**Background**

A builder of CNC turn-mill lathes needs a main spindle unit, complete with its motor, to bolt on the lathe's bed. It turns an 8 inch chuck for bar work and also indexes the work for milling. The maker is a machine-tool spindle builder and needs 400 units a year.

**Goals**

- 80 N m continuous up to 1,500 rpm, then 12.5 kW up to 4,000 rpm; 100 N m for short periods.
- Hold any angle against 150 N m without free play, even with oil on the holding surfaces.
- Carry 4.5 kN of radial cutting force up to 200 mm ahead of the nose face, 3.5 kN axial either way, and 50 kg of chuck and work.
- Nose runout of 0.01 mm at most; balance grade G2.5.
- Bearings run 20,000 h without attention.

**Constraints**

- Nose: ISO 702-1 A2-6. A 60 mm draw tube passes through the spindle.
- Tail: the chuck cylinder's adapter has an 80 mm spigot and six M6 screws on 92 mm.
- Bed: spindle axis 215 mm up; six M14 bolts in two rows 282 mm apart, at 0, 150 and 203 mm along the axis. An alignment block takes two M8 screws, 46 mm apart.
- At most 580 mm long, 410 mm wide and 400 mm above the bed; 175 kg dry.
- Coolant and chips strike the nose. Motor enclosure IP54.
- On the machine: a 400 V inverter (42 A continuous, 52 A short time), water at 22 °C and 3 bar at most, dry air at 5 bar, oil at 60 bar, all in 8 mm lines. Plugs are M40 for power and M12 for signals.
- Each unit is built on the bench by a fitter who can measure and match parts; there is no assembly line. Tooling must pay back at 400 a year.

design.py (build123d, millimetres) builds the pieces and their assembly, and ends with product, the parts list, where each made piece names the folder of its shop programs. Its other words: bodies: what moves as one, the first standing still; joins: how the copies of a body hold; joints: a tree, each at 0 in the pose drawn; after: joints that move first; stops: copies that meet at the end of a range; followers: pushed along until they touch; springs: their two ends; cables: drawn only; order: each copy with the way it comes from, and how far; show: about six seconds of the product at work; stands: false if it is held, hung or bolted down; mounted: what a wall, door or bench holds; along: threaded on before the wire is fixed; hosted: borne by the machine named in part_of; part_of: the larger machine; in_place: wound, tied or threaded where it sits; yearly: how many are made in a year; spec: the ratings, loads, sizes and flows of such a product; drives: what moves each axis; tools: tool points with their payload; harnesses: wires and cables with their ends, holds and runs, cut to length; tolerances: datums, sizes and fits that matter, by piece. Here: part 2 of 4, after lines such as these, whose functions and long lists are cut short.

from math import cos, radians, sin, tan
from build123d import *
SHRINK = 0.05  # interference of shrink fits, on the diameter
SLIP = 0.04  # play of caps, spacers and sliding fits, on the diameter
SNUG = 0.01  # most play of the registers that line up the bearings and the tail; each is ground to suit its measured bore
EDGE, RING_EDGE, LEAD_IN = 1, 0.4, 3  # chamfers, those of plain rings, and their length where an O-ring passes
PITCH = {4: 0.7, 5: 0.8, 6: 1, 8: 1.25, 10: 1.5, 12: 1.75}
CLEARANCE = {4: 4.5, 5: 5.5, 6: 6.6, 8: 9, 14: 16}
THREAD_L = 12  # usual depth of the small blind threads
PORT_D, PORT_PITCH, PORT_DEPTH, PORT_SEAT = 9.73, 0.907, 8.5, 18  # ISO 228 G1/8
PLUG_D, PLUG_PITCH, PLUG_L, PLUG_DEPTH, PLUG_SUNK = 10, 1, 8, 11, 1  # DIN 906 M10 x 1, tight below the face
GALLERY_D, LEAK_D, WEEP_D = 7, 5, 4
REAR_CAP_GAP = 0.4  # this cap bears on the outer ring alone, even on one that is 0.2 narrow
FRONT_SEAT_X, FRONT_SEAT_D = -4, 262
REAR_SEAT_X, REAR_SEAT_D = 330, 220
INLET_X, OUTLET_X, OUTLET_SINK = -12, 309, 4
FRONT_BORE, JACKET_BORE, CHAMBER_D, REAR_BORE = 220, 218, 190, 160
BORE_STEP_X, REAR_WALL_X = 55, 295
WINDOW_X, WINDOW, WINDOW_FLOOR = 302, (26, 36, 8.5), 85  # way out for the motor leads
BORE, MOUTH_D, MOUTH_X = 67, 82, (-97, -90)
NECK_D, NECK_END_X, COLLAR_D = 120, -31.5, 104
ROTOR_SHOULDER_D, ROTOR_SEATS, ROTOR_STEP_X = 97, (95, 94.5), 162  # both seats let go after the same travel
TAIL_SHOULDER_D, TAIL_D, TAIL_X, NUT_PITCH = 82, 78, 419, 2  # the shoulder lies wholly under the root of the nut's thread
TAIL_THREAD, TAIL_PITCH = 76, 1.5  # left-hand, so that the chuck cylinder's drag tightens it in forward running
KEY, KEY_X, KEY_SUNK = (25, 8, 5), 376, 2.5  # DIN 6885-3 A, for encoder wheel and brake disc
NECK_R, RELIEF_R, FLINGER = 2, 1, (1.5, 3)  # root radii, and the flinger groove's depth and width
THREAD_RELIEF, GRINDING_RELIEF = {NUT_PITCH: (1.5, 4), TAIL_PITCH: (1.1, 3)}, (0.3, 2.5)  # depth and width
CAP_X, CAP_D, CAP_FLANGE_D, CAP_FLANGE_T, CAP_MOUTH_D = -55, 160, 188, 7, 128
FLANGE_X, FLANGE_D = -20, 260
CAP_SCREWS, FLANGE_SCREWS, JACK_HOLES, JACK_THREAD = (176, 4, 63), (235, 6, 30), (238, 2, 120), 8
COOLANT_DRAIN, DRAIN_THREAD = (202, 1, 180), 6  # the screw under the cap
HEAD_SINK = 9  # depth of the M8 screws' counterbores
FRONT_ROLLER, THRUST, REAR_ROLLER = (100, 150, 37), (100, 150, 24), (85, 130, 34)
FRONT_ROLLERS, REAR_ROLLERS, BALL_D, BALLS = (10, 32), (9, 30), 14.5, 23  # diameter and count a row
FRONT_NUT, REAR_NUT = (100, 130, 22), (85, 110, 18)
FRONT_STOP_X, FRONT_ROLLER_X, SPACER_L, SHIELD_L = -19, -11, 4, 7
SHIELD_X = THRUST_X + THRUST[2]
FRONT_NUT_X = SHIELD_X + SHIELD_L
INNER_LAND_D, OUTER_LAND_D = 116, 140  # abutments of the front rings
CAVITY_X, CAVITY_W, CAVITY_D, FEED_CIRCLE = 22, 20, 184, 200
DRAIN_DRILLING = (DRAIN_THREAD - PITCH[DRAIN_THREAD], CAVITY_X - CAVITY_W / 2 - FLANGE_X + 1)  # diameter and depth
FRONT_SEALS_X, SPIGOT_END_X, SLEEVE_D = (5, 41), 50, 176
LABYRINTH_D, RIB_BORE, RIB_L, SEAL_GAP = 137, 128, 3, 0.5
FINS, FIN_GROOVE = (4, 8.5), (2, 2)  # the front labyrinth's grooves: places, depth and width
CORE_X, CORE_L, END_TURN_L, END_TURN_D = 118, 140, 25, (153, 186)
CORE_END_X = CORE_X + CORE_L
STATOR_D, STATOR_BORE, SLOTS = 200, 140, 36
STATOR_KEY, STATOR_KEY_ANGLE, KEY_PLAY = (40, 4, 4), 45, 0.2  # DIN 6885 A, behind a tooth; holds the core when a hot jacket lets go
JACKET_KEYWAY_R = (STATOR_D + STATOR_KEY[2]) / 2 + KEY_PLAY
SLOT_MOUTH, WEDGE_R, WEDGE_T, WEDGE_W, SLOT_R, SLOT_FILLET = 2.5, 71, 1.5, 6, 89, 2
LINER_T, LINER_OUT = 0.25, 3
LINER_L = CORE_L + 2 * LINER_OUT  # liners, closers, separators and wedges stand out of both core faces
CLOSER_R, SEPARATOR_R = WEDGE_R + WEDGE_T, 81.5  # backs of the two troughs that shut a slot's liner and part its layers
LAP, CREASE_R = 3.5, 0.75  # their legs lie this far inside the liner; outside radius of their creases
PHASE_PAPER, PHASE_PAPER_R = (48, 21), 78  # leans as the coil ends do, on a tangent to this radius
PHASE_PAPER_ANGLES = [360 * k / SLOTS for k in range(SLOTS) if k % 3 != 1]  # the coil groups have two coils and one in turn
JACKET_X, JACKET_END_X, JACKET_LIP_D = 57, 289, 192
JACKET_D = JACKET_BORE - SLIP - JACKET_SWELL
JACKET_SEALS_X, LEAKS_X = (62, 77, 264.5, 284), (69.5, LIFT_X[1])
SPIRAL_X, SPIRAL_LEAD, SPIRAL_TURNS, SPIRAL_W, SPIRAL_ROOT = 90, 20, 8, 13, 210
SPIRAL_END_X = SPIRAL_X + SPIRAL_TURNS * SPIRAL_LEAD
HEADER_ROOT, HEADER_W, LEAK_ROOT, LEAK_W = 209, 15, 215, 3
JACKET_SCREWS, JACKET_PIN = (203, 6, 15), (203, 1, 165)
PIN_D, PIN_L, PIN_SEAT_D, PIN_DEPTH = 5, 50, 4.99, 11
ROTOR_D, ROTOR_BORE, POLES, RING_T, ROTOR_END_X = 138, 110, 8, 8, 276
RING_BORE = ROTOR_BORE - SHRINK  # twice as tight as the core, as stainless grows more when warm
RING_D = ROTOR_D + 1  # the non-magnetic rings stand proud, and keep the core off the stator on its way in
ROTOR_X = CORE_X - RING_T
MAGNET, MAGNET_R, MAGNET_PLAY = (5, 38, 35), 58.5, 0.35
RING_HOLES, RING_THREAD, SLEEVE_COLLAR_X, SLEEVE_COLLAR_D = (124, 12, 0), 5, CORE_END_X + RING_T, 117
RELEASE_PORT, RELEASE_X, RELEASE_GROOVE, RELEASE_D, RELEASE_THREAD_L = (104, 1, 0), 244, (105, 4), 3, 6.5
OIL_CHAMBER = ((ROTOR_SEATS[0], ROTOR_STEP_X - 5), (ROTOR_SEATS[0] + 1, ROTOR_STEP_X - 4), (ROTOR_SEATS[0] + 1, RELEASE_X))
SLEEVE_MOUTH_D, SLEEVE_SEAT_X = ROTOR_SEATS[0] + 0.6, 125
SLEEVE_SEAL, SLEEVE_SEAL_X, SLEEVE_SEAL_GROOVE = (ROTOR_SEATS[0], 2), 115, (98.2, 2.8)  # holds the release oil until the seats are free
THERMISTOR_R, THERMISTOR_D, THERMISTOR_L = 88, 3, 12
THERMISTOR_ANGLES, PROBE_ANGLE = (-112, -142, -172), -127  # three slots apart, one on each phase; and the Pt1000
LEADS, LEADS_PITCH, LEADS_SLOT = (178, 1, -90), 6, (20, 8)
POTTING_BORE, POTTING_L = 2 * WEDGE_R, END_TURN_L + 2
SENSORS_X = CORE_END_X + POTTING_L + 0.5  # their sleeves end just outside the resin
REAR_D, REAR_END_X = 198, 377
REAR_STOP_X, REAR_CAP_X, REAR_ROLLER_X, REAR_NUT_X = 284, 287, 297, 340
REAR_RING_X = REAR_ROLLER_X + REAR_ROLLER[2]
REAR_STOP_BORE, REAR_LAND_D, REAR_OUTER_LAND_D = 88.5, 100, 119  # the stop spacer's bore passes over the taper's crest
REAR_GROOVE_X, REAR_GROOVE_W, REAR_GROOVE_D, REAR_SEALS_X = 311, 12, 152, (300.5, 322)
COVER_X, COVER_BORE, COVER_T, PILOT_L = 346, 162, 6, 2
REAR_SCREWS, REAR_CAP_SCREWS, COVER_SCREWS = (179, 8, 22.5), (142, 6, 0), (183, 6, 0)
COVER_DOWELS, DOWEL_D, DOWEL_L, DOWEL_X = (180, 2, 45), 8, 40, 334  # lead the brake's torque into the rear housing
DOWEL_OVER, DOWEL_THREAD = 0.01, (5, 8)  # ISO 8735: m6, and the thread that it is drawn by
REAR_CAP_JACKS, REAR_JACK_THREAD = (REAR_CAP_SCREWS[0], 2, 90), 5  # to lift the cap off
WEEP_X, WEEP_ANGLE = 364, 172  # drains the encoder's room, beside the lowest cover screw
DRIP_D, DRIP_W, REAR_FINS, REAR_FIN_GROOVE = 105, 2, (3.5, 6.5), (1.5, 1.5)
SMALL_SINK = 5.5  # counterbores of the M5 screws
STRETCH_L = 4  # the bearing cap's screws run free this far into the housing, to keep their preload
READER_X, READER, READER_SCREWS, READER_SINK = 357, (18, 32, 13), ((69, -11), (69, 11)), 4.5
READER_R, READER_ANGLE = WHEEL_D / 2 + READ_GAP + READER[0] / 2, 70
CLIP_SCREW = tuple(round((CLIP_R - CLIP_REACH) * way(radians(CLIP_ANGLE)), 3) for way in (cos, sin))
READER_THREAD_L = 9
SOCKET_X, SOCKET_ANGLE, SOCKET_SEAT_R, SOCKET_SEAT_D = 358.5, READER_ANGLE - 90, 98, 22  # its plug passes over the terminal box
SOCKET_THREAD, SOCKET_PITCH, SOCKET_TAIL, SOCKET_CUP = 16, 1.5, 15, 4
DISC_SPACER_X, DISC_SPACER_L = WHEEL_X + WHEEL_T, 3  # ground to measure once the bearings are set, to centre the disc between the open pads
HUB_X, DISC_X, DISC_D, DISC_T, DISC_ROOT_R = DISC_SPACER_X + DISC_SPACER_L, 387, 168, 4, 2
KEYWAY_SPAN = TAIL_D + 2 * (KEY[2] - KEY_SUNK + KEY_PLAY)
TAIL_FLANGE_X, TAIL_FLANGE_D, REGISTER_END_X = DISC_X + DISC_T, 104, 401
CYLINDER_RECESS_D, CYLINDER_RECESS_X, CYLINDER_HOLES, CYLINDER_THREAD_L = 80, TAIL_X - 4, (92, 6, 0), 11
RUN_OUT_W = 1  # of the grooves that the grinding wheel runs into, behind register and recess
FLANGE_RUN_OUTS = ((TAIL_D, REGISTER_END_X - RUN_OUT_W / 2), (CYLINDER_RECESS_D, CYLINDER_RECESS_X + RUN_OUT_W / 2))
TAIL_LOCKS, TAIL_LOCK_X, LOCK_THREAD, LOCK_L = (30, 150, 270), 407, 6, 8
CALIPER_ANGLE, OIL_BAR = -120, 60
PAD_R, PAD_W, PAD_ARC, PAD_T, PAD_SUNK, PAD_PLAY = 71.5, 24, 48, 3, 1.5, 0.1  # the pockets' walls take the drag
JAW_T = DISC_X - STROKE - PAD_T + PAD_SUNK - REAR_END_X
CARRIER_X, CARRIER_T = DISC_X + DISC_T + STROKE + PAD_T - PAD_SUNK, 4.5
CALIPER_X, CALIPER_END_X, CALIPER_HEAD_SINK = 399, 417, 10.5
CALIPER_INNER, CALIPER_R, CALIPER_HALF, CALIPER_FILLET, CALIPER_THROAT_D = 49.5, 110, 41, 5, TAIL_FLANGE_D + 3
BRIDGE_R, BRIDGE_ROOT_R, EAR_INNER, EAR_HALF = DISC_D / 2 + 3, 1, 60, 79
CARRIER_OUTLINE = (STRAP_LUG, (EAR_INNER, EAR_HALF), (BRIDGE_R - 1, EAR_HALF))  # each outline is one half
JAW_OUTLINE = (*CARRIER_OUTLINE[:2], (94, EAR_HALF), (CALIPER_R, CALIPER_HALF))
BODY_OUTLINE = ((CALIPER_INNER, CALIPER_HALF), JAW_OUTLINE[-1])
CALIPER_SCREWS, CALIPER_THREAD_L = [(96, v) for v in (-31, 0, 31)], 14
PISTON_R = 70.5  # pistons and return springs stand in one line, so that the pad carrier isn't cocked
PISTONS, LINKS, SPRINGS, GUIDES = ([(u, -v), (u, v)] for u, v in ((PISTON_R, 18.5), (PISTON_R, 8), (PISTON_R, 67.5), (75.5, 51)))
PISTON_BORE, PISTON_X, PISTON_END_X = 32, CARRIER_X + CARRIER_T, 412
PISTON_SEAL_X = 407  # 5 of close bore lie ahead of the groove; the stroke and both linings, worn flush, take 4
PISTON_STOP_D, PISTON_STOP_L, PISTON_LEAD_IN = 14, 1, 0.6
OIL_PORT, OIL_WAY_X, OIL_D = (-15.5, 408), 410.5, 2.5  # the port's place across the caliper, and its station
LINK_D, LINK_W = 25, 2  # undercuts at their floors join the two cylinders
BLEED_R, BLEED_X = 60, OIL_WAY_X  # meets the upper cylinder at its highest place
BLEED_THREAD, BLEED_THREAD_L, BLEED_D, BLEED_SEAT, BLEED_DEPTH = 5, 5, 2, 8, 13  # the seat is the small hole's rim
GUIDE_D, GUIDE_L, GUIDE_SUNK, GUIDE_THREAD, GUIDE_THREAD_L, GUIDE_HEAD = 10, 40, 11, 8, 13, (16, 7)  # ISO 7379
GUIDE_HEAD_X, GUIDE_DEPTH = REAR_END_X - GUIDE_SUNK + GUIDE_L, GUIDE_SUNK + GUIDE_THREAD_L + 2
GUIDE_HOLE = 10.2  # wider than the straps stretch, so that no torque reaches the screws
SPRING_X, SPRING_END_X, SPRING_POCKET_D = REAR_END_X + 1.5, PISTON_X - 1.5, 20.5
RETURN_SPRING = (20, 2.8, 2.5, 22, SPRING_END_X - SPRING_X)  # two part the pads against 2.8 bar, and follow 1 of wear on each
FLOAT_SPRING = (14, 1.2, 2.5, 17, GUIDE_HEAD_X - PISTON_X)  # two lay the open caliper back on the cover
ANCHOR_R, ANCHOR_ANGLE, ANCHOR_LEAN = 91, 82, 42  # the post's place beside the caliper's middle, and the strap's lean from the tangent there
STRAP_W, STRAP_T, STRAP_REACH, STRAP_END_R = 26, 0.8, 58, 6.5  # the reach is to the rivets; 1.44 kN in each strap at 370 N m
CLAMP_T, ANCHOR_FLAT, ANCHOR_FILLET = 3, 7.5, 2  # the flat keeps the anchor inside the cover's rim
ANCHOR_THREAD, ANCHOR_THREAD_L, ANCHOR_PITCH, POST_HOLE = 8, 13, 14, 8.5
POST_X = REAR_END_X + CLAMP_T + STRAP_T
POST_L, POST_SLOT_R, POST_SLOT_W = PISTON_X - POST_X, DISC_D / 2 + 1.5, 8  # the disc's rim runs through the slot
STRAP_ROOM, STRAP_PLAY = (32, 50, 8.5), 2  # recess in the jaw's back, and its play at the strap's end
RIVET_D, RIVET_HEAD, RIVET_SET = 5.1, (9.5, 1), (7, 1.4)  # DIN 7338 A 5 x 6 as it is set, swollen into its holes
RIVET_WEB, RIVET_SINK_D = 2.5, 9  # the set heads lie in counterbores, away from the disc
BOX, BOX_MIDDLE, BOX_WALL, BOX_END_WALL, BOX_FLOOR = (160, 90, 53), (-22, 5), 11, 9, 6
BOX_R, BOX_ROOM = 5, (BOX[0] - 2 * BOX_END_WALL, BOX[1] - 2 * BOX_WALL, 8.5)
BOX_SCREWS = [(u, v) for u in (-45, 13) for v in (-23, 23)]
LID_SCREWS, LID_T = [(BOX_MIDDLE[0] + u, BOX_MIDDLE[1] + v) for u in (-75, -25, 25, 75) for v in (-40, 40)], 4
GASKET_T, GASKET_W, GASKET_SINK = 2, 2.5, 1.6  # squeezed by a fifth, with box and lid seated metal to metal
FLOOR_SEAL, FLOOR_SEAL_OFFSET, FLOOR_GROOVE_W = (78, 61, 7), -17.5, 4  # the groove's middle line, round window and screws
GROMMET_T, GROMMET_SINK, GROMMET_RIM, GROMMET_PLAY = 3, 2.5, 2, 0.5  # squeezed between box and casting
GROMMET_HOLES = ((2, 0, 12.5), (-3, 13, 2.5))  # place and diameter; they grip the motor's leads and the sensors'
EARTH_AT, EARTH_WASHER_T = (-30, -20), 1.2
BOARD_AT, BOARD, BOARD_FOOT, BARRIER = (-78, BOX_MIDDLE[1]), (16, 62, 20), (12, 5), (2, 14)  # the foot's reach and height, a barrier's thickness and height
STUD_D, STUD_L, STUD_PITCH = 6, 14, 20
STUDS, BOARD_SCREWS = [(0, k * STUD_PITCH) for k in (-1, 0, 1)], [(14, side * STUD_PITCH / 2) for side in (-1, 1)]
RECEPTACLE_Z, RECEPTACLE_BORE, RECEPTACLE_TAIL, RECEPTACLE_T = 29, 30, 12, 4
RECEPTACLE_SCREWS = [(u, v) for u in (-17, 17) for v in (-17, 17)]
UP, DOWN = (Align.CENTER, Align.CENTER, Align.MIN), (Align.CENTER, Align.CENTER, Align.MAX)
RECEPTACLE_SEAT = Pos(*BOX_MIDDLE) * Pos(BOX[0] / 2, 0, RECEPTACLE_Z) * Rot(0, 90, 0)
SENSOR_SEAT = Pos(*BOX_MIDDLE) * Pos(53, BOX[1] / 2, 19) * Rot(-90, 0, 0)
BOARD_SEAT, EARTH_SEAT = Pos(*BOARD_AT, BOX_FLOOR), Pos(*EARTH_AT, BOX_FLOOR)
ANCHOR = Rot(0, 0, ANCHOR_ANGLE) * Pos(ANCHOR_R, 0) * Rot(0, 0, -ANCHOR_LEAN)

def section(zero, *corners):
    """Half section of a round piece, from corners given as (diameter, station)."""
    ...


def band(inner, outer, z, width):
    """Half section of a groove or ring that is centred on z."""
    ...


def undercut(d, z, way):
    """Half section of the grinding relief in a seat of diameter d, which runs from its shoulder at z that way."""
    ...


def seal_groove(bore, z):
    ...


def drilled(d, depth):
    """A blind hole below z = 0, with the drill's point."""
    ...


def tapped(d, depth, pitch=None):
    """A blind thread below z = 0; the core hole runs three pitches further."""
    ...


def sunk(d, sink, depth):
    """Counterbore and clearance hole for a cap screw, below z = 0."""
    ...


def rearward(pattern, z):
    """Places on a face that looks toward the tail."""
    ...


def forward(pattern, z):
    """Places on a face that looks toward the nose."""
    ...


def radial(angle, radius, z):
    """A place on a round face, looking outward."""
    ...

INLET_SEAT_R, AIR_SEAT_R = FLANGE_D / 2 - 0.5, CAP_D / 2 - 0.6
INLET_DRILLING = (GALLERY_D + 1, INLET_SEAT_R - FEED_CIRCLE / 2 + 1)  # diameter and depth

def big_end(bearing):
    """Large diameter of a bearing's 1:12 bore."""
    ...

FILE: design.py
def make_front_housing():
    zero, seat, spigot = FLANGE_X, FLANGE_X + CAP_FLANGE_T, FRONT_BORE - SNUG
    bore, recess, end = FRONT_ROLLER[1], CAP_FLANGE_D + 0.5, FRONT_NUT_X - EDGE
    with BuildPart() as housing:
        revolve(section(
            zero, (recess, FLANGE_X), (FLANGE_D - 2 * EDGE, FLANGE_X), (FLANGE_D, FLANGE_X + EDGE), (FLANGE_D, FRONT_SEAT_X - EDGE / 2),
            (FLANGE_D - EDGE, FRONT_SEAT_X), (spigot, FRONT_SEAT_X), (spigot, SPIGOT_END_X - 2), (spigot - 2 * EDGE, SPIGOT_END_X),
            (SLEEVE_D, SPIGOT_END_X), (SLEEVE_D, end - EDGE), (SLEEVE_D - 2 * EDGE, end), (OUTER_LAND_D, end), (OUTER_LAND_D, SHIELD_X),
            (bore, SHIELD_X), (bore, seat + EDGE / 2), (bore + EDGE, seat), (recess, seat)), Axis.Z)
        revolve(band(CAVITY_D, FRONT_BORE, CAVITY_X - zero, CAVITY_W), Axis.Z, mode=Mode.SUBTRACT)
        for x in FRONT_SEALS_X:
            revolve(seal_groove(FRONT_BORE, x - zero), Axis.Z, mode=Mode.SUBTRACT)
        revolve(undercut(spigot, FRONT_SEAT_X - zero, 1) + undercut(bore, SHIELD_X - zero, -1), Axis.Z, mode=Mode.SUBTRACT)
        with Locations(*forward(FLANGE_SCREWS, 0)):
            add(sunk(8, HEAD_SINK, FRONT_SEAT_X - zero), mode=Mode.SUBTRACT)
        with Locations(*forward(JACK_HOLES, 0)):
            Hole(JACK_THREAD / 2, FRONT_SEAT_X - zero)
        with Locations(*forward(COOLANT_DRAIN, 0)):
            add([drilled(*DRAIN_DRILLING), tapped(DRAIN_THREAD, THREAD_L)], mode=Mode.SUBTRACT)
        with Locations(*forward(CAP_SCREWS, CAP_FLANGE_T)):
            add(tapped(6, THREAD_L), mode=Mode.SUBTRACT)
        with Locations(radial(0, INLET_SEAT_R, INLET_X - zero)):  # coolant inlet
            Box(PORT_SEAT, 2 * PORT_SEAT, 2, align=UP, mode=Mode.SUBTRACT)
            add(tapped(PORT_D, PORT_DEPTH, PORT_PITCH), mode=Mode.SUBTRACT)
            add(drilled(*INLET_DRILLING), mode=Mode.SUBTRACT)
        with Locations((FEED_CIRCLE / 2, 0, SPIGOT_END_X - zero)):
            add(drilled(GALLERY_D, SPIGOT_END_X - INLET_X), mode=Mode.SUBTRACT)
            add(tapped(PLUG_D, PLUG_DEPTH, PLUG_PITCH), mode=Mode.SUBTRACT)
    return housing.part


def plain_ring(bore, outside, length):
    with BuildPart() as ring:
        revolve(band(bore, outside, length / 2, length), Axis.Z)
        chamfer(ring.edges().filter_by(GeomType.CIRCLE), RING_EDGE)
    return ring.part


def make_front_labyrinth():
    zero = NECK_END_X
    with BuildPart() as ring:
        revolve(section(
            zero, (COLLAR_D + EDGE, zero), (RIB_BORE, zero), (RIB_BORE, zero - RIB_L), (LABYRINTH_D, zero - RIB_L),
            (LABYRINTH_D, FRONT_STOP_X - EDGE / 2), (LABYRINTH_D - EDGE, FRONT_STOP_X), (COLLAR_D + EDGE, FRONT_STOP_X),
            (COLLAR_D, FRONT_STOP_X - EDGE / 2), (COLLAR_D, zero + EDGE / 2)), Axis.Z)
        for z in FINS:
            revolve(band(LABYRINTH_D - 2 * FIN_GROOVE[0], LABYRINTH_D, z, FIN_GROOVE[1]), Axis.Z, mode=Mode.SUBTRACT)
    return ring.part


def make_front_stop_spacer():
    return plain_ring(COLLAR_D, INNER_LAND_D, FRONT_ROLLER_X - FRONT_STOP_X)


def make_inner_spacer():
    return plain_ring(THRUST[0] + SLIP, INNER_LAND_D, SPACER_L)


def make_outer_spacer():
    return plain_ring(OUTER_LAND_D - 2, THRUST[1] - SLIP, SPACER_L)


def make_inner_labyrinth():
    rim = OUTER_LAND_D - 2 * SEAL_GAP
    with BuildPart() as ring:
        add(plain_ring(THRUST[0] + SLIP, rim, SHIELD_L))
        revolve(band(INNER_LAND_D, OUTER_LAND_D, 0, 3), Axis.Z, mode=Mode.SUBTRACT)  # clears cage and outer ring
    return ring.part


def keyway(inner, outer):
    """Section of the stator's keyway between two radii."""
    with BuildSketch() as slot, PolarLocations(inner, 1, STATOR_KEY_ANGLE):
        Rectangle(outer - inner, STATOR_KEY[1], align=(Align.MIN, Align.CENTER))
    return slot.sketch


def make_cooling_jacket():
    zero, outside = JACKET_X, JACKET_D
    with BuildPart() as turn:
        with BuildLine() as path:
            Helix(SPIRAL_LEAD, SPIRAL_LEAD, SPIRAL_ROOT / 2)
        sweep(band(SPIRAL_ROOT, JACKET_BORE + 2, 0, SPIRAL_W), path.line, is_frenet=True)
    with BuildPart() as jacket:
        revolve(section(
            zero, (STATOR_D + 2 * EDGE, JACKET_X), (outside - EDGE, JACKET_X), (outside, JACKET_X + EDGE / 2), (outside, JACKET_END_X - EDGE),
            (outside - 2 * EDGE, JACKET_END_X), (JACKET_LIP_D + 2 * EDGE, JACKET_END_X), (JACKET_LIP_D, JACKET_END_X - EDGE),
            (JACKET_LIP_D, CORE_END_X), (STATOR_D, CORE_END_X), (STATOR_D, JACKET_X + 3)), Axis.Z)
        for x in (SPIRAL_X, SPIRAL_END_X):  # inlet and outlet rings
            revolve(band(HEADER_ROOT, JACKET_BORE, x - zero, HEADER_W), Axis.Z, mode=Mode.SUBTRACT)
        for k in range(SPIRAL_TURNS):
            with Locations(Pos(0, 0, SPIRAL_X - zero + k * SPIRAL_LEAD) * Rot(0, 0, 90)):
                add(turn.part, mode=Mode.SUBTRACT)
        for x in JACKET_SEALS_X:
            revolve(seal_groove(JACKET_BORE, x - zero), Axis.Z, mode=Mode.SUBTRACT)
        for x in LEAKS_X:
            revolve(band(LEAK_ROOT, JACKET_BORE, x - zero, LEAK_W), Axis.Z, mode=Mode.SUBTRACT)
        extrude(keyway(STATOR_BORE / 2, JACKET_KEYWAY_R), JACKET_END_X - zero, mode=Mode.SUBTRACT)
        with Locations(*rearward(JACKET_SCREWS, JACKET_END_X - zero)):
            add(tapped(5, THREAD_L), mode=Mode.SUBTRACT)
        with Locations(*rearward(JACKET_PIN, JACKET_END_X - zero)):
            add(drilled(PIN_D, PIN_DEPTH), mode=Mode.SUBTRACT)
    return jacket.part


def slot_half(r, inset):
    """Half the width of a slot between parallel teeth, at a radius, less a layer on its flanks."""
    flare = radians(180 / SLOTS)
    return WEDGE_W / 2 + (r - CLOSER_R) * tan(flare) - inset / cos(flare)


def slot_body(inset=0):
    """One slot behind its wedge, less a layer on its flanks and floor."""
    top, floor = CLOSER_R, SLOT_R - inset
    narrow, wide = (slot_half(r, inset) for r in (top, floor))
    with BuildSketch() as slot:
        Polygon((top, -narrow), (floor, -wide), (floor, wide), (top, narrow), align=None)
        fillet(slot.vertices().group_by(Axis.X)[-1], SLOT_FILLET - inset)
    return slot.sketch


def make_stator_core():
    with BuildPart() as core:
        with BuildSketch():
            Circle((STATOR_D + 2 * SHRINK) / 2)
            Circle(STATOR_BORE / 2, mode=Mode.SUBTRACT)
            add(keyway((STATOR_D - STATOR_KEY[2]) / 2, JACKET_KEYWAY_R), mode=Mode.SUBTRACT)
            with PolarLocations(0, SLOTS):
                add(slot_body(), mode=Mode.SUBTRACT)
            with PolarLocations(WEDGE_R + WEDGE_T / 2, SLOTS):
                Rectangle(WEDGE_T, WEDGE_W, mode=Mode.SUBTRACT)
                Rectangle(4 * WEDGE_T, SLOT_MOUTH, mode=Mode.SUBTRACT)
        extrude(amount=CORE_L)
    return core.part


def make_slot_liner():
    with BuildPart() as liner:
        extrude(slot_body() - slot_body(LINER_T), LINER_L)
    return liner.part


def trough(back, inset=0):
    """The room that a paper trough spans inside the liner, from its back at this radius, less a layer on back and legs."""
    start, end = back + inset, back + LAP
    narrow, wide = (slot_half(r, LINER_T + inset) for r in (start, end))
    with BuildSketch() as room:
        Polygon((start, -narrow), (end, -wide), (end, wide), (start, narrow), align=None)
        fillet(room.vertices().group_by(Axis.X)[0], CREASE_R - inset)
    return room.sketch


def paper_trough(back):
    with BuildPart() as paper:
        extrude(trough(back) - trough(back, LINER_T), LINER_L)
    return paper.part


def make_slot_closer():
    return paper_trough(CLOSER_R)


def make_layer_separator():
    return paper_trough(SEPARATOR_R)


def make_phase_paper():
    with BuildPart() as paper:
        Box(*PHASE_PAPER, LINER_T, align=Align.MIN)
    return paper.part


COIL_ENDS = [Rot(180, 0, 0), Pos(0, 0, CORE_L)]
PHASE_PAPER_PLACES = [radial(angle, PHASE_PAPER_R, END_TURN_L - PHASE_PAPER[1]) * Rot(0, 0, 90) for angle in PHASE_PAPER_ANGLES]


def coil_sides():
    """The copper of one slot: a layer under the closer, and one behind the separator."""
    with BuildSketch() as copper:
        add(slot_body(LINER_T))
        for back in (CLOSER_R, SEPARATOR_R):
            with Locations((back + LAP / 2, 0)):
                Rectangle(LAP, 2 * WEDGE_W, mode=Mode.SUBTRACT)
            add(trough(back, LINER_T))
    return copper.sketch


def end_turns():
    """The laced coil ends, over a core face at z = 0."""
    with BuildPart() as ring:
        revolve(band(*END_TURN_D, (END_TURN_L + LINER_OUT) / 2, END_TURN_L - LINER_OUT), Axis.Z)
        fillet(ring.edges().filter_by(GeomType.CIRCLE).group_by(Axis.Z)[-1], EDGE)
    return ring.part


def sensor_places(z):
    """The three thermistors' places in the rear coil ends, and the probe's."""
    return [Rot(0, 0, angle) * Pos(THERMISTOR_R, 0, z) for angle in (*THERMISTOR_ANGLES, PROBE_ANGLE)]


def make_stator_winding():
    """Three phases in star, in two layers; each coil spans four slots."""
    with BuildPart() as winding:
        with Locations(*COIL_ENDS):
            add(end_turns())
            with Locations(*PHASE_PAPER_PLACES):
                add(make_phase_paper(), mode=Mode.SUBTRACT)
        with BuildSketch(Plane.XY.offset(-LINER_OUT)), PolarLocations(0, SLOTS):
            add(coil_sides())
        extrude(amount=LINER_L)
        with Locations(*sensor_places(SENSORS_X - CORE_X)):
            Hole(THERMISTOR_D / 2 + 0.05, THERMISTOR_L)
    return winding.part


def potting(outside):
    """Resin round the coil ends, which leads their heat into the jacket; z = 0 is the core's face."""
    with BuildPart() as resin:
        revolve(band(POTTING_BORE, outside, POTTING_L / 2, POTTING_L), Axis.Z)
        extrude(keyway(END_TURN_D[1] / 2, JACKET_KEYWAY_R), POTTING_L)
        add(end_turns(), mode=Mode.SUBTRACT)
        with BuildSketch(), PolarLocations(0, SLOTS):
            add(slot_body())
            with Locations((WEDGE_R, 0)):
                Rectangle(2 * WEDGE_T, WEDGE_W)
        extrude(amount=LINER_OUT, mode=Mode.SUBTRACT)
    return resin.part


def make_front_potting():
    return potting(STATOR_D)


def make_rear_potting():
    with BuildPart() as resin:
        add(potting(JACKET_LIP_D))
        with BuildSketch(Plane(rearward(LEADS, END_TURN_L)[0])):
            SlotOverall(*LEADS_SLOT, rotation=90)
        with BuildSketch(*map(Plane, sensor_places(END_TURN_L))):
            Circle(THERMISTOR_D / 2 + 0.05)
        extrude(amount=POTTING_L - END_TURN_L, mode=Mode.SUBTRACT)
    return resin.part


def make_slot_wedge():
    with BuildPart() as wedge:
        Box(WEDGE_T, WEDGE_W - 0.1, LINER_L, align=UP)
    return wedge.part


def make_rotor_sleeve():
    zero, outside = ROTOR_X, ROTOR_BORE + SHRINK
    front, rear = ROTOR_SEATS
    with BuildPart() as sleeve:
        revolve(section(
            zero, (SLEEVE_MOUTH_D + EDGE, ROTOR_X), (outside - EDGE, ROTOR_X), (outside, ROTOR_X + EDGE), (outside, SLEEVE_COLLAR_X),
            (SLEEVE_COLLAR_D, SLEEVE_COLLAR_X), (SLEEVE_COLLAR_D, ROTOR_END_X - EDGE / 2), (SLEEVE_COLLAR_D - EDGE, ROTOR_END_X),
            (rear + EDGE, ROTOR_END_X), (rear, ROTOR_END_X - EDGE / 2), (rear, RELEASE_X), *OIL_CHAMBER[::-1],
            (front, SLEEVE_SEAT_X), (SLEEVE_MOUTH_D, SLEEVE_SEAT_X - EDGE / 2), (SLEEVE_MOUTH_D, ROTOR_X + EDGE)), Axis.Z)
        revolve(band(front, SLEEVE_SEAL_GROOVE[0], SLEEVE_SEAL_X - zero, SLEEVE_SEAL_GROOVE[1]), Axis.Z, mode=Mode.SUBTRACT)
        revolve(undercut(outside, SLEEVE_COLLAR_X - zero, -1), Axis.Z, mode=Mode.SUBTRACT)
        revolve(band(rear, RELEASE_GROOVE[0], RELEASE_X - zero, RELEASE_GROOVE[1]), Axis.Z, mode=Mode.SUBTRACT)  # oil here pushes the rotor off its step
        with Locations(*rearward(RELEASE_PORT, ROTOR_END_X - zero)):
            add(tapped(5, RELEASE_THREAD_L), mode=Mode.SUBTRACT)
            add(drilled(RELEASE_D, ROTOR_END_X - RELEASE_X), mode=Mode.SUBTRACT)
    return sleeve.part


def make_rotor_core():
    thick, wide, _ = MAGNET
    with BuildPart() as core:
        with BuildSketch():
            Circle(ROTOR_D / 2)
            Circle(ROTOR_BORE / 2, mode=Mode.SUBTRACT)
            with PolarLocations(MAGNET_R + (thick + MAGNET_PLAY) / 2, POLES):
                Rectangle(thick + MAGNET_PLAY, wide + MAGNET_PLAY, mode=Mode.SUBTRACT)
                SlotOverall(wide + 9, thick - 1, rotation=90, mode=Mode.SUBTRACT)  # flux barriers
        extrude(amount=CORE_L)
    return core.part


def make_balance_ring():
    with BuildPart() as ring:
        add(plain_ring(RING_BORE, RING_D, RING_T))
        with Locations(*rearward(RING_HOLES, RING_T)):  # for trim screws
            Hole(RING_THREAD / 2)
    return ring.part


READER_HOLES = [tuple((Rot(0, 0, READER_ANGLE) * Pos(*spot)).position)[:2] for spot in READER_SCREWS]


def make_rear_housing():
    zero, spigot, pilot = REAR_WALL_X, REAR_BORE - SNUG, COVER_BORE - SLIP
    bore, throat, recess, end = REAR_ROLLER[1], REAR_LAND_D + 2 * SEAL_GAP, REAR_NUT[1] + 4, COVER_X + PILOT_L
    with BuildPart() as housing:
        revolve(section(
            zero, (bore + EDGE, zero), (spigot - 2 * EDGE, zero), (spigot, zero + EDGE), (spigot, REAR_SEAT_X), (REAR_D, REAR_SEAT_X),
            (REAR_D, COVER_X), (pilot, COVER_X), (pilot, end - EDGE / 2), (pilot - EDGE, end), (recess, end), (recess, REAR_NUT_X - 1),
            (throat, REAR_NUT_X - 1), (throat, REAR_RING_X + 1.5), (REAR_OUTER_LAND_D, REAR_RING_X + 1.5), (REAR_OUTER_LAND_D, REAR_RING_X),
            (bore, REAR_RING_X), (bore, zero + EDGE / 2)), Axis.Z)
        revolve(band(REAR_GROOVE_D, REAR_BORE, REAR_GROOVE_X - zero, REAR_GROOVE_W), Axis.Z, mode=Mode.SUBTRACT)
        for x in REAR_SEALS_X:
            revolve(seal_groove(REAR_BORE, x - zero), Axis.Z, mode=Mode.SUBTRACT)
        revolve(undercut(spigot, REAR_SEAT_X - zero, -1) + undercut(bore, REAR_RING_X - zero, -1), Axis.Z, mode=Mode.SUBTRACT)
        with Locations(*rearward(REAR_SCREWS, COVER_X - zero)):
            add(sunk(8, HEAD_SINK, COVER_X - REAR_SEAT_X), mode=Mode.SUBTRACT)
        with Locations(*rearward(COVER_SCREWS, COVER_X - zero)):
            Hole(2.5, COVER_X - REAR_SEAT_X)
        with Locations(*rearward(COVER_DOWELS, COVER_X - zero)):
            Hole(DOWEL_D / 2, COVER_X - REAR_SEAT_X)
        with Locations(*forward(REAR_CAP_SCREWS, 0)):
            add([drilled(CLEARANCE[5], STRETCH_L), tapped(5, STRETCH_L + THREAD_L)], mode=Mode.SUBTRACT)
        with Locations((0, 0, end - zero)), Locations(*READER_HOLES, CLIP_SCREW):
            add(tapped(4, READER_THREAD_L), mode=Mode.SUBTRACT)
    return housing.part


def make_rear_bearing_cap():
    """Its throat passes over the rollers, so that the housing slides on and off with the outer ring alone."""
    zero, throat, spigot, back = REAR_CAP_X, REAR_OUTER_LAND_D, REAR_ROLLER[1] - SLIP, REAR_WALL_X - REAR_CAP_GAP
    with BuildPart() as cap:
        revolve(section(
            zero, (throat + EDGE, zero), (REAR_BORE - 3, zero), (REAR_BORE - 2, zero + EDGE / 2), (REAR_BORE - 2, back), (spigot, back),
            (spigot, REAR_ROLLER_X), (throat, REAR_ROLLER_X), (throat, zero + EDGE / 2)), Axis.Z)
        with Locations(*forward(REAR_CAP_SCREWS, 0)):
            add(sunk(5, SMALL_SINK, REAR_WALL_X - zero), mode=Mode.SUBTRACT)
        with Locations(*forward(REAR_CAP_JACKS, 0)):
            Hole(REAR_JACK_THREAD / 2)
    return cap.part


def make_rear_stop_spacer():
    """Its rim closes the cap's throat, and takes the puller that draws the inner ring off its taper."""
    length = REAR_ROLLER_X - REAR_STOP_X
    with BuildPart() as ring:
        add(plain_ring(REAR_STOP_BORE, REAR_OUTER_LAND_D - 2 * SEAL_GAP, length))
        revolve(band(REAR_LAND_D, REAR_OUTER_LAND_D, length, 6), Axis.Z, mode=Mode.SUBTRACT)  # clears the cage and holds grease
        fillet(ring.edges(Select.LAST).filter_by(GeomType.CIRCLE).group_by(Axis.Z)[0].sort_by(SortBy.RADIUS)[0], RELIEF_R)
    return ring.part


def make_rear_labyrinth():
    with BuildPart() as ring:
        add(plain_ring(REAR_ROLLER[0] + SLIP, REAR_LAND_D, REAR_NUT_X - REAR_RING_X))
        for z in REAR_FINS:
            revolve(band(REAR_LAND_D - 2 * REAR_FIN_GROOVE[0], REAR_LAND_D, z, REAR_FIN_GROOVE[1]), Axis.Z, mode=Mode.SUBTRACT)
    return ring.part


def make_encoder_bracket():
    with BuildPart() as bracket:
        with BuildSketch():
            with Locations((READER_R, 0)):
                RectangleRounded(*READER[:2], 2)
            with Locations(*READER_SCREWS):
                Circle(CLEARANCE[4] / 2, mode=Mode.SUBTRACT)
        extrude(amount=READER_X - COVER_X - PILOT_L)
    return bracket.part


def about_caliper(spots):
    """Spots of an anchor, as spots of the caliper's outline on both its sides."""
    places = [(ANCHOR * Pos(*spot)).position for spot in spots]
    return [(place.X, side * place.Y) for side in (1, -1) for place in places]


ANCHOR_HOLES = [tuple((Rot(0, 0, ANCHOR_LEAN) * Pos(0, side * ANCHOR_PITCH / 2)).position)[:2] for side in (-1, 1)]
RIVET_HOLES = [(side * (STRAP_W / 2 - STRAP_END_R), -STRAP_REACH) for side in (-1, 1)]
ANCHOR_SCREWS, RIVETS = about_caliper(ANCHOR_HOLES), about_caliper(RIVET_HOLES)
STRAP_ROOM_AT = (0, STRAP_ROOM[1] / 2 - STRAP_REACH - STRAP_END_R - STRAP_PLAY)


def make_rear_cover():
    zero, throat, floor = COVER_X, REAR_LAND_D + 2 * SEAL_GAP, REAR_END_X - COVER_T
    through = (REAR_D - COVER_BORE) / 2 + 2
    with BuildPart() as cover:
        revolve(section(zero, (COVER_BORE, zero), (REAR_D, zero), (REAR_D, REAR_END_X - EDGE / 2), (REAR_D - EDGE, REAR_END_X),
                        (throat, REAR_END_X), (throat, floor), (COVER_BORE, floor)), Axis.Z)
        revolve(band(REAR_LAND_D, DRIP_D, floor + COVER_T / 2 - zero, DRIP_W), Axis.Z, mode=Mode.SUBTRACT)  # drip groove
        with Locations(*rearward(COVER_SCREWS, REAR_END_X - zero)):
            add(sunk(5, SMALL_SINK, REAR_END_X - zero), mode=Mode.SUBTRACT)
        with Locations(Rot(0, 0, CALIPER_ANGLE) * Pos(0, 0, REAR_END_X - zero)), Locations(*GUIDES):
            Hole(round(GUIDE_THREAD - PITCH[GUIDE_THREAD], 1) / 2)
            CounterBoreHole(GUIDE_THREAD / 2, GUIDE_D / 2, GUIDE_SUNK, GUIDE_DEPTH)
        with Locations(Rot(0, 0, CALIPER_ANGLE) * Pos(0, 0, REAR_END_X - zero)), Locations(*ANCHOR_SCREWS):
            add(tapped(ANCHOR_THREAD, ANCHOR_THREAD_L), mode=Mode.SUBTRACT)
        with Locations(*rearward(COVER_DOWELS, REAR_END_X - zero)):
            Hole(DOWEL_D / 2)
        with Locations(radial(SOCKET_ANGLE, SOCKET_SEAT_R, SOCKET_X - zero)):
            Cylinder(SOCKET_SEAT_D / 2, 2, align=UP, mode=Mode.SUBTRACT)
            Hole(SOCKET_THREAD / 2, through)
        with Locations(radial(WEEP_ANGLE, REAR_D / 2, WEEP_X - zero)):
            Hole(WEEP_D / 2, through)
    return cover.part


def make_disc_spacer():
    with BuildPart() as ring:
        add(plain_ring(TAIL_D + SLIP, REAR_LAND_D, DISC_SPACER_L))
        Box(KEYWAY_SPAN, KEY[1] + KEY_PLAY, DISC_SPACER_L, align=UP, mode=Mode.SUBTRACT)  # passes over both keys
    return ring.part

def make_brake_disc():
    zero, back = HUB_X, DISC_X + DISC_T
    with BuildPart() as disc:
        revolve(section(zero, (TAIL_D, zero), (REAR_LAND_D, zero), (REAR_LAND_D, DISC_X), (DISC_D, DISC_X), (DISC_D, back), (TAIL_D, back)), Axis.Z)
        rims = disc.edges().filter_by(GeomType.CIRCLE)
        root = rims.group_by(Axis.Z)[1].sort_by(SortBy.RADIUS)[0]
        chamfer([rim for rim in rims if rim != root], RING_EDGE)
        fillet(root, DISC_ROOT_R)
        Box(KEYWAY_SPAN, KEY[1], back - zero, align=UP, mode=Mode.SUBTRACT)  # two keyways
    return disc.part


def make_tail_flange():
    """Centred on the spindle's ground seat; clamps disc and encoder wheel, and centres the chuck cylinder's adapter in its recess."""
    zero, length = TAIL_FLANGE_X, TAIL_X - TAIL_FLANGE_X
    with BuildPart() as flange:
        revolve(section(
            zero, (TAIL_D, zero), (TAIL_FLANGE_D, zero), (TAIL_FLANGE_D, TAIL_X), (CYLINDER_RECESS_D, TAIL_X), (CYLINDER_RECESS_D, CYLINDER_RECESS_X),
            (TAIL_THREAD, CYLINDER_RECESS_X), (TAIL_THREAD, REGISTER_END_X), (TAIL_D, REGISTER_END_X)), Axis.Z)
        rims = flange.edges().filter_by(GeomType.CIRCLE).group_by(Axis.Z)
        chamfer(rims[0] + rims[-1], RING_EDGE)
        for d, x in FLANGE_RUN_OUTS:
            revolve(band(d, d + 2 * GRINDING_RELIEF[0], x - zero, RUN_OUT_W), Axis.Z, mode=Mode.SUBTRACT)
        with Locations(*rearward(CYLINDER_HOLES, length)):
            add(tapped(6, CYLINDER_THREAD_L), mode=Mode.SUBTRACT)
        with Locations(*[radial(angle, TAIL_FLANGE_D / 2, TAIL_LOCK_X - zero) for angle in TAIL_LOCKS]):
            Hole(LOCK_THREAD / 2, (TAIL_FLANGE_D - BORE) / 2)
    return flange.part


def caliper_corners(half):
    """A caliper piece's corners, anticlockwise, from those of one half."""
    return [*[(u, -v) for u, v in half], *half[::-1]]


def caliper_outline(half):
    with BuildSketch() as outline:
        Polygon(*caliper_corners(half), align=None)
        fillet(outline.vertices(), CALIPER_FILLET)
        Circle(CALIPER_THROAT_D / 2, mode=Mode.SUBTRACT)
    return outline.sketch


def pad_outline(play=0):
    with BuildSketch() as outline:
        with BuildLine(mode=Mode.PRIVATE):
            middle = CenterArc((0, 0), PAD_R, -PAD_ARC / 2, PAD_ARC)
        SlotArc(middle, PAD_W + play)
    return outline.sketch


def make_caliper_jaw():
    height = CALIPER_X - REAR_END_X
    with BuildPart() as jaw:
        extrude(caliper_outline(JAW_OUTLINE), height)
        with BuildSketch(Plane.XZ), Locations((BRIDGE_R, JAW_T)):  # room for disc and pad carrier
            RectangleRounded(BRIDGE_R, height, BRIDGE_ROOT_R, align=(Align.MAX, Align.MIN))
        extrude(amount=EAR_HALF, both=True, mode=Mode.SUBTRACT)
        extrude(Pos(0, 0, JAW_T) * pad_outline(PAD_PLAY), -PAD_SUNK, mode=Mode.SUBTRACT)
        with Locations((0, 0, JAW_T)), Locations(*SPRINGS):
            Hole(SPRING_POCKET_D / 2, REAR_END_X + JAW_T - SPRING_X)
        with Locations(*GUIDES):
            Hole(GUIDE_HOLE / 2)
        with BuildSketch():  # room for the straps
            with Locations(ANCHOR * Pos(*STRAP_ROOM_AT)):
                RectangleRounded(*STRAP_ROOM)
            mirror(about=Plane.XZ)
        extrude(amount=POST_X - REAR_END_X, mode=Mode.SUBTRACT)
        with Locations((0, 0, JAW_T)), Locations(*RIVETS):
            CounterBoreHole(RIVET_D / 2, RIVET_SINK_D / 2, REAR_END_X + JAW_T - POST_X - RIVET_WEB)
        with Locations((0, 0, height)), Locations(*CALIPER_SCREWS):
            CounterBoreHole(round(8 - PITCH[8], 1) / 2, 4, CALIPER_THREAD_L)
    return jaw.part


def make_pad_carrier():
    with BuildPart() as carrier:
        extrude(caliper_outline(CARRIER_OUTLINE), CARRIER_T)
        extrude(pad_outline(PAD_PLAY), PAD_SUNK, mode=Mode.SUBTRACT)
        with Locations(*SPRINGS):
            Cylinder(SPRING_POCKET_D / 2, SPRING_END_X - CARRIER_X, align=UP, mode=Mode.SUBTRACT)
        with Locations(*GUIDES):
            Hole(GUIDE_HOLE / 2)
        with Locations(Rot(180, 0, 0)), Locations(*RIVETS):
            CounterBoreHole(RIVET_D / 2, RIVET_SINK_D / 2, CARRIER_T - RIVET_WEB)
    return carrier.part


def anchor_corners(reach=STRAP_W / 2, end_r=ANCHOR_FILLET):
    """Corners (x, y, radius) of a piece on an anchor, anticlockwise; it reaches this far toward the caliper."""
    half, lean = STRAP_W / 2, radians(ANCHOR_LEAN)
    flat = ((half, (ANCHOR_FLAT - half * cos(lean)) / sin(lean)), ((ANCHOR_FLAT - half * sin(lean)) / cos(lean), half))
    return [(-half, -reach, end_r), (half, -reach, end_r), *[(*corner, ANCHOR_FILLET) for corner in (*flat, (-half, half))]]


STRAP_CORNERS = anchor_corners(STRAP_REACH + STRAP_END_R, STRAP_END_R)


def anchor_outline(corners, hole):
    with BuildSketch() as outline:
        Polygon(*[corner[:2] for corner in corners], align=None)
        for x, y, radius in corners:
            fillet(outline.vertices().sort_by_distance((x, y))[0], radius)
        with Locations(*ANCHOR_HOLES):
            Circle(hole / 2, mode=Mode.SUBTRACT)
    return outline.sketch


def make_torque_strap():
    with BuildPart() as strap:
        extrude(anchor_outline(STRAP_CORNERS, CLEARANCE[ANCHOR_THREAD]), STRAP_T)
        with Locations(*RIVET_HOLES):
            Hole(RIVET_D / 2)
    return strap.part


def make_strap_clamp():
    with BuildPart() as clamp:
        extrude(anchor_outline(anchor_corners(), CLEARANCE[ANCHOR_THREAD]), CLAMP_T)
    return clamp.part


def make_anchor_post():
    with BuildPart() as post:
        extrude(anchor_outline(anchor_corners(), POST_HOLE), POST_L)
        with Locations(Rot(0, 0, ANCHOR_LEAN) * Pos(POST_SLOT_R - ANCHOR_R, 0, POST_L / 2)):
            Box(STRAP_W, 2 * STRAP_W, POST_SLOT_W, align=(Align.MAX, Align.CENTER, Align.CENTER), mode=Mode.SUBTRACT)
    return post.part


OIL_MOUTH = Pos(CALIPER_R, OIL_PORT[0], OIL_PORT[1] - CALIPER_X) * Rot(0, 90, 0)
BLEED_MOUTH = Pos(BLEED_R, CALIPER_HALF, BLEED_X - CALIPER_X) * Rot(-90, 0, 0)


def make_caliper_body():
    height, depth = CALIPER_END_X - CALIPER_X, PISTON_END_X - CALIPER_X
    with BuildPart() as body:
        extrude(caliper_outline(BODY_OUTLINE), height)
        with Locations(*PISTONS):
            Cylinder(PISTON_BORE / 2, depth, align=UP, mode=Mode.SUBTRACT)
            Cone(PISTON_BORE / 2 + PISTON_LEAD_IN, PISTON_BORE / 2, PISTON_LEAD_IN / tan(radians(30)), align=UP, mode=Mode.SUBTRACT)
        with Locations((0, 0, depth)), Locations(*LINKS):
            Cylinder(LINK_D / 2, LINK_W, align=DOWN, mode=Mode.SUBTRACT)
        with Locations((0, 0, height)), Locations(*CALIPER_SCREWS):
            add(sunk(8, CALIPER_HEAD_SINK, height), mode=Mode.SUBTRACT)
        with Locations(OIL_MOUTH):
            Hole(round(PORT_D - PORT_PITCH, 1) / 2, PORT_DEPTH + 3 * PORT_PITCH)
            Hole(PORT_D / 2, PORT_DEPTH)
            with Locations((OIL_PORT[1] - OIL_WAY_X, 0)):
                Hole(OIL_D / 2, CALIPER_R - PISTON_R)
        with Locations(BLEED_MOUTH):
            add([tapped(BLEED_THREAD, BLEED_THREAD_L), drilled(BLEED_D, BLEED_DEPTH)], mode=Mode.SUBTRACT)
    return body.part


def make_brake_piston():
    zero, head, back = PISTON_X, PISTON_BORE - SLIP, PISTON_END_X - PISTON_STOP_L
    with BuildPart() as piston:
        revolve(section(zero, (0, zero), (head - EDGE, zero), (head, zero + EDGE / 2), (head, back - EDGE), (head - 2 * EDGE, back),
                        (PISTON_STOP_D, back), (PISTON_STOP_D, PISTON_END_X), (0, PISTON_END_X)), Axis.Z)
        revolve(seal_groove(PISTON_BORE, PISTON_SEAL_X - zero), Axis.Z, mode=Mode.SUBTRACT)
    return piston.part


def coil_spring(outside, wire, coils, free, fitted):
    with BuildPart() as spring:
        Cylinder(outside / 2, fitted, align=UP)
        Hole(outside / 2 - wire)
    return spring.part


def make_return_spring():
    return coil_spring(*RETURN_SPRING)


def make_float_spring():
    return coil_spring(*FLOAT_SPRING)


def box_outline():
    with BuildSketch() as outline:
        with Locations(BOX_MIDDLE):
            RectangleRounded(*BOX[:2], BOX_R)
    return outline.sketch


def widened(size, by):
    """A rounded rectangle's length, width and radius, with its edge moved outward."""
    return size[0] + 2 * by, size[1] + 2 * by, size[2] + by


def box_room(wider=0):
    with BuildSketch() as room:
        with Locations(BOX_MIDDLE):
            RectangleRounded(*widened(BOX_ROOM, wider))
    return room.sketch


def floor_seal(width):
    with BuildSketch() as ring, Locations((FLOOR_SEAL_OFFSET, 0)):
        RectangleRounded(*widened(FLOOR_SEAL, width / 2))
        RectangleRounded(*widened(FLOOR_SEAL, -width / 2), mode=Mode.SUBTRACT)
    return ring.sketch


def make_terminal_box():
    with BuildPart() as box:
        extrude(box_outline(), BOX[2])
        extrude(Pos(0, 0, BOX_FLOOR) * box_room(), BOX[2], mode=Mode.SUBTRACT)
        extrude(Pos(0, 0, BOX[2]) * box_room(GASKET_W), -GASKET_SINK, mode=Mode.SUBTRACT)
        extrude(floor_seal(FLOOR_GROOVE_W), GASKET_SINK, mode=Mode.SUBTRACT)
        with BuildSketch():
            RectangleRounded(*widened(WINDOW, GROMMET_RIM + GROMMET_PLAY))
        extrude(amount=GROMMET_SINK, mode=Mode.SUBTRACT)
        with BuildSketch():
            RectangleRounded(*WINDOW)
            with Locations(*BOX_SCREWS, EARTH_AT):
                Circle(CLEARANCE[5] / 2)
        extrude(amount=BOX_FLOOR, mode=Mode.SUBTRACT)
        with Locations((0, 0, BOX[2])), Locations(*LID_SCREWS):
            add(tapped(4, THREAD_L), mode=Mode.SUBTRACT)
        with Locations(RECEPTACLE_SEAT):
            Hole(RECEPTACLE_BORE / 2 + 0.25, BOX_END_WALL)
            with Locations(*RECEPTACLE_SCREWS):
                Hole(2, BOX_END_WALL)
        with Locations(SENSOR_SEAT):
            Hole(SOCKET_THREAD / 2, BOX_WALL)
        with Locations(BOARD_SEAT), Locations(*BOARD_SCREWS):
            Hole(2, BOX_FLOOR)
    return box.part


def make_box_lid():
    with BuildPart() as lid:
        extrude(box_outline(), LID_T)
        with Locations(*LID_SCREWS):
            Hole(CLEARANCE[4] / 2)
    return lid.part


def make_lid_gasket():
    with BuildPart() as gasket:
        extrude(box_room(GASKET_W) - box_room(), GASKET_T)
    return gasket.part


def make_box_gasket():
    with BuildPart() as gasket:
        extrude(floor_seal(GASKET_W), GASKET_T)
    return gasket.part


def make_lead_grommet():
    """Holds the leads in the middle of the casting's window, off its edges."""
    with BuildPart() as grommet:
        with BuildSketch():
            RectangleRounded(*widened(WINDOW, GROMMET_RIM))
            for u, v, d in GROMMET_HOLES:
                with Locations((u, v)):
                    Circle(d / 2, mode=Mode.SUBTRACT)
        extrude(amount=GROMMET_T)
    return grommet.part


# Bought parts

def make_roller_outer_ring(bore, outside, width, roller):
    with BuildPart() as ring:
        Cylinder(outside / 2, width, align=UP)
        chamfer(ring.edges().filter_by(GeomType.CIRCLE), 1.5)
        Hole((bore + outside) / 4 + roller / 2 + 0.05)
    return ring.part


def make_roller_inner_ring(bore, outside, width, roller, count):
    mean = (bore + outside) / 2
    with BuildPart() as ring:
        revolve(section(0, (big_end((bore, outside, width)), 0), (mean - 0.6 * roller, 0), (mean - 0.6 * roller, width), (bore, width)), Axis.Z)
        revolve(band(mean - 0.24 * roller, mean + 0.24 * roller, width / 2, 0.9 * width), Axis.Z)  # the cage
        with Locations((0, 0, width / 4), (0, 0, 3 * width / 4)), PolarLocations(mean / 2, count):
            Cylinder(roller / 2, width / 3)
    return ring.part


def make_thrust_outer_ring():
    bore, outside, width = THRUST
    mean = (bore + outside) / 2
    shoulder, relief = mean + 0.4 * BALL_D, mean + 0.94 * BALL_D
    with BuildPart() as ring:
        revolve(section(0, (shoulder, 0), (outside, 0), (outside, width), (relief, width), (relief, width / 2), (shoulder, width / 2)), Axis.Z)
        chamfer(ring.edges().filter_by(GeomType.CIRCLE).group_by(SortBy.RADIUS)[-1], 1.5)
        with Locations((0, 0, width / 2)):
            Torus(mean / 2, (BALL_D + SLIP) / 2, mode=Mode.SUBTRACT)
    return ring.part


def make_thrust_inner_ring():
    bore, outside, width = THRUST
    mean = (bore + outside) / 2
    with BuildPart() as ring:
        revolve(band(bore, mean - 0.6 * BALL_D, width / 2, width), Axis.Z)
        chamfer(ring.edges().filter_by(GeomType.CIRCLE).group_by(SortBy.RADIUS)[0], 1.5)
        revolve(band(mean - 0.24 * BALL_D, mean + 0.24 * BALL_D, width / 2, 0.86 * width), Axis.Z)  # the cage
        with Locations((0, 0, width / 2)), PolarLocations(mean / 2, BALLS):
            Sphere(BALL_D / 2)
    return ring.part


def make_lock_nut(thread, outside, width):
    with BuildPart() as nut:
        Cylinder(outside / 2, width, align=UP)
        chamfer(nut.edges().sort_by(Axis.Z)[0], (outside - thread) / 5)
        Hole(thread / 2)
        with PolarLocations(outside / 2, 3, 60):  # spanner slots
            Box(8, 10, 3 * width, mode=Mode.SUBTRACT)
        with Locations(*[radial(120 * k, outside / 2, 0.6 * width) for k in range(3)]):  # locking screws
            Hole(4, 1)
            Hole(2, 2)
    return nut.part


def make_magnet():
    with BuildPart() as magnet:
        Box(*MAGNET, align=(Align.MIN, Align.CENTER, Align.MIN))
    return magnet.part


def make_brake_pad():
    with BuildPart() as pad:
        extrude(pad_outline(), PAD_T)
    return pad.part


def make_guide_screw():
    """ISO 7379; the shoulder is ground a little under its size."""
    with BuildPart() as screw:
        Cylinder(GUIDE_HEAD[0] / 2, GUIDE_HEAD[1], align=UP)
        Cylinder((GUIDE_D - SLIP) / 2, GUIDE_L, align=DOWN)
        Cylinder(GUIDE_THREAD / 2, GUIDE_L + GUIDE_THREAD_L, align=DOWN)
        ends = screw.edges().filter_by(GeomType.CIRCLE).sort_by(Axis.Z)
        chamfer([ends[0], ends[-1]], GUIDE_THREAD / 10)
        extrude(hexagon(5, GUIDE_HEAD[1]), -4, mode=Mode.SUBTRACT)
    return screw.part


def make_strap_rivet():
    """Drawn as it is set, with z = 0 under its flat head."""
    with BuildPart() as rivet:
        Cylinder(RIVET_HEAD[0] / 2, RIVET_HEAD[1], align=UP)
        Cylinder(RIVET_D / 2, STRAP_T + RIVET_WEB, align=DOWN)
        with Locations((0, 0, -STRAP_T - RIVET_WEB)):
            Cylinder(RIVET_SET[0] / 2, RIVET_SET[1], align=DOWN)
    return rivet.part


def make_cover_dowel():
    with BuildPart() as dowel:
        Cylinder((DOWEL_D + DOWEL_OVER) / 2, DOWEL_L, align=UP)
        chamfer(dowel.edges().filter_by(GeomType.CIRCLE), 0.8)
        with Locations((0, 0, DOWEL_L)):
            add(tapped(*DOWEL_THREAD), mode=Mode.SUBTRACT)
    return dowel.part


def make_terminal_board():
    """A moulded plinth with three brass studs, barriers between them and a foot for two screws."""
    with BuildPart() as board:
        Box(*BOARD, align=UP)
        with Locations((BOARD[0] / 2, 0)):
            Box(BOARD_FOOT[0], 2 * STUD_PITCH, BOARD_FOOT[1], align=(Align.MIN, Align.CENTER, Align.MIN))
        fillet(board.edges().filter_by(Axis.Z).filter_by(lambda edge: edge.length > BOARD_FOOT[1] or edge.center().X > BOARD[0]), 4)
        with Locations(*BOARD_SCREWS):
            Hole(CLEARANCE[4] / 2)
        with Locations((0, 0, BOARD[2])):
            with GridLocations(0, STUD_PITCH, 1, 2):
                Box(BOARD[0], *BARRIER, align=UP)
            with Locations(*STUDS):
                Cylinder(STUD_D / 2, STUD_L, align=UP)
    return board.part
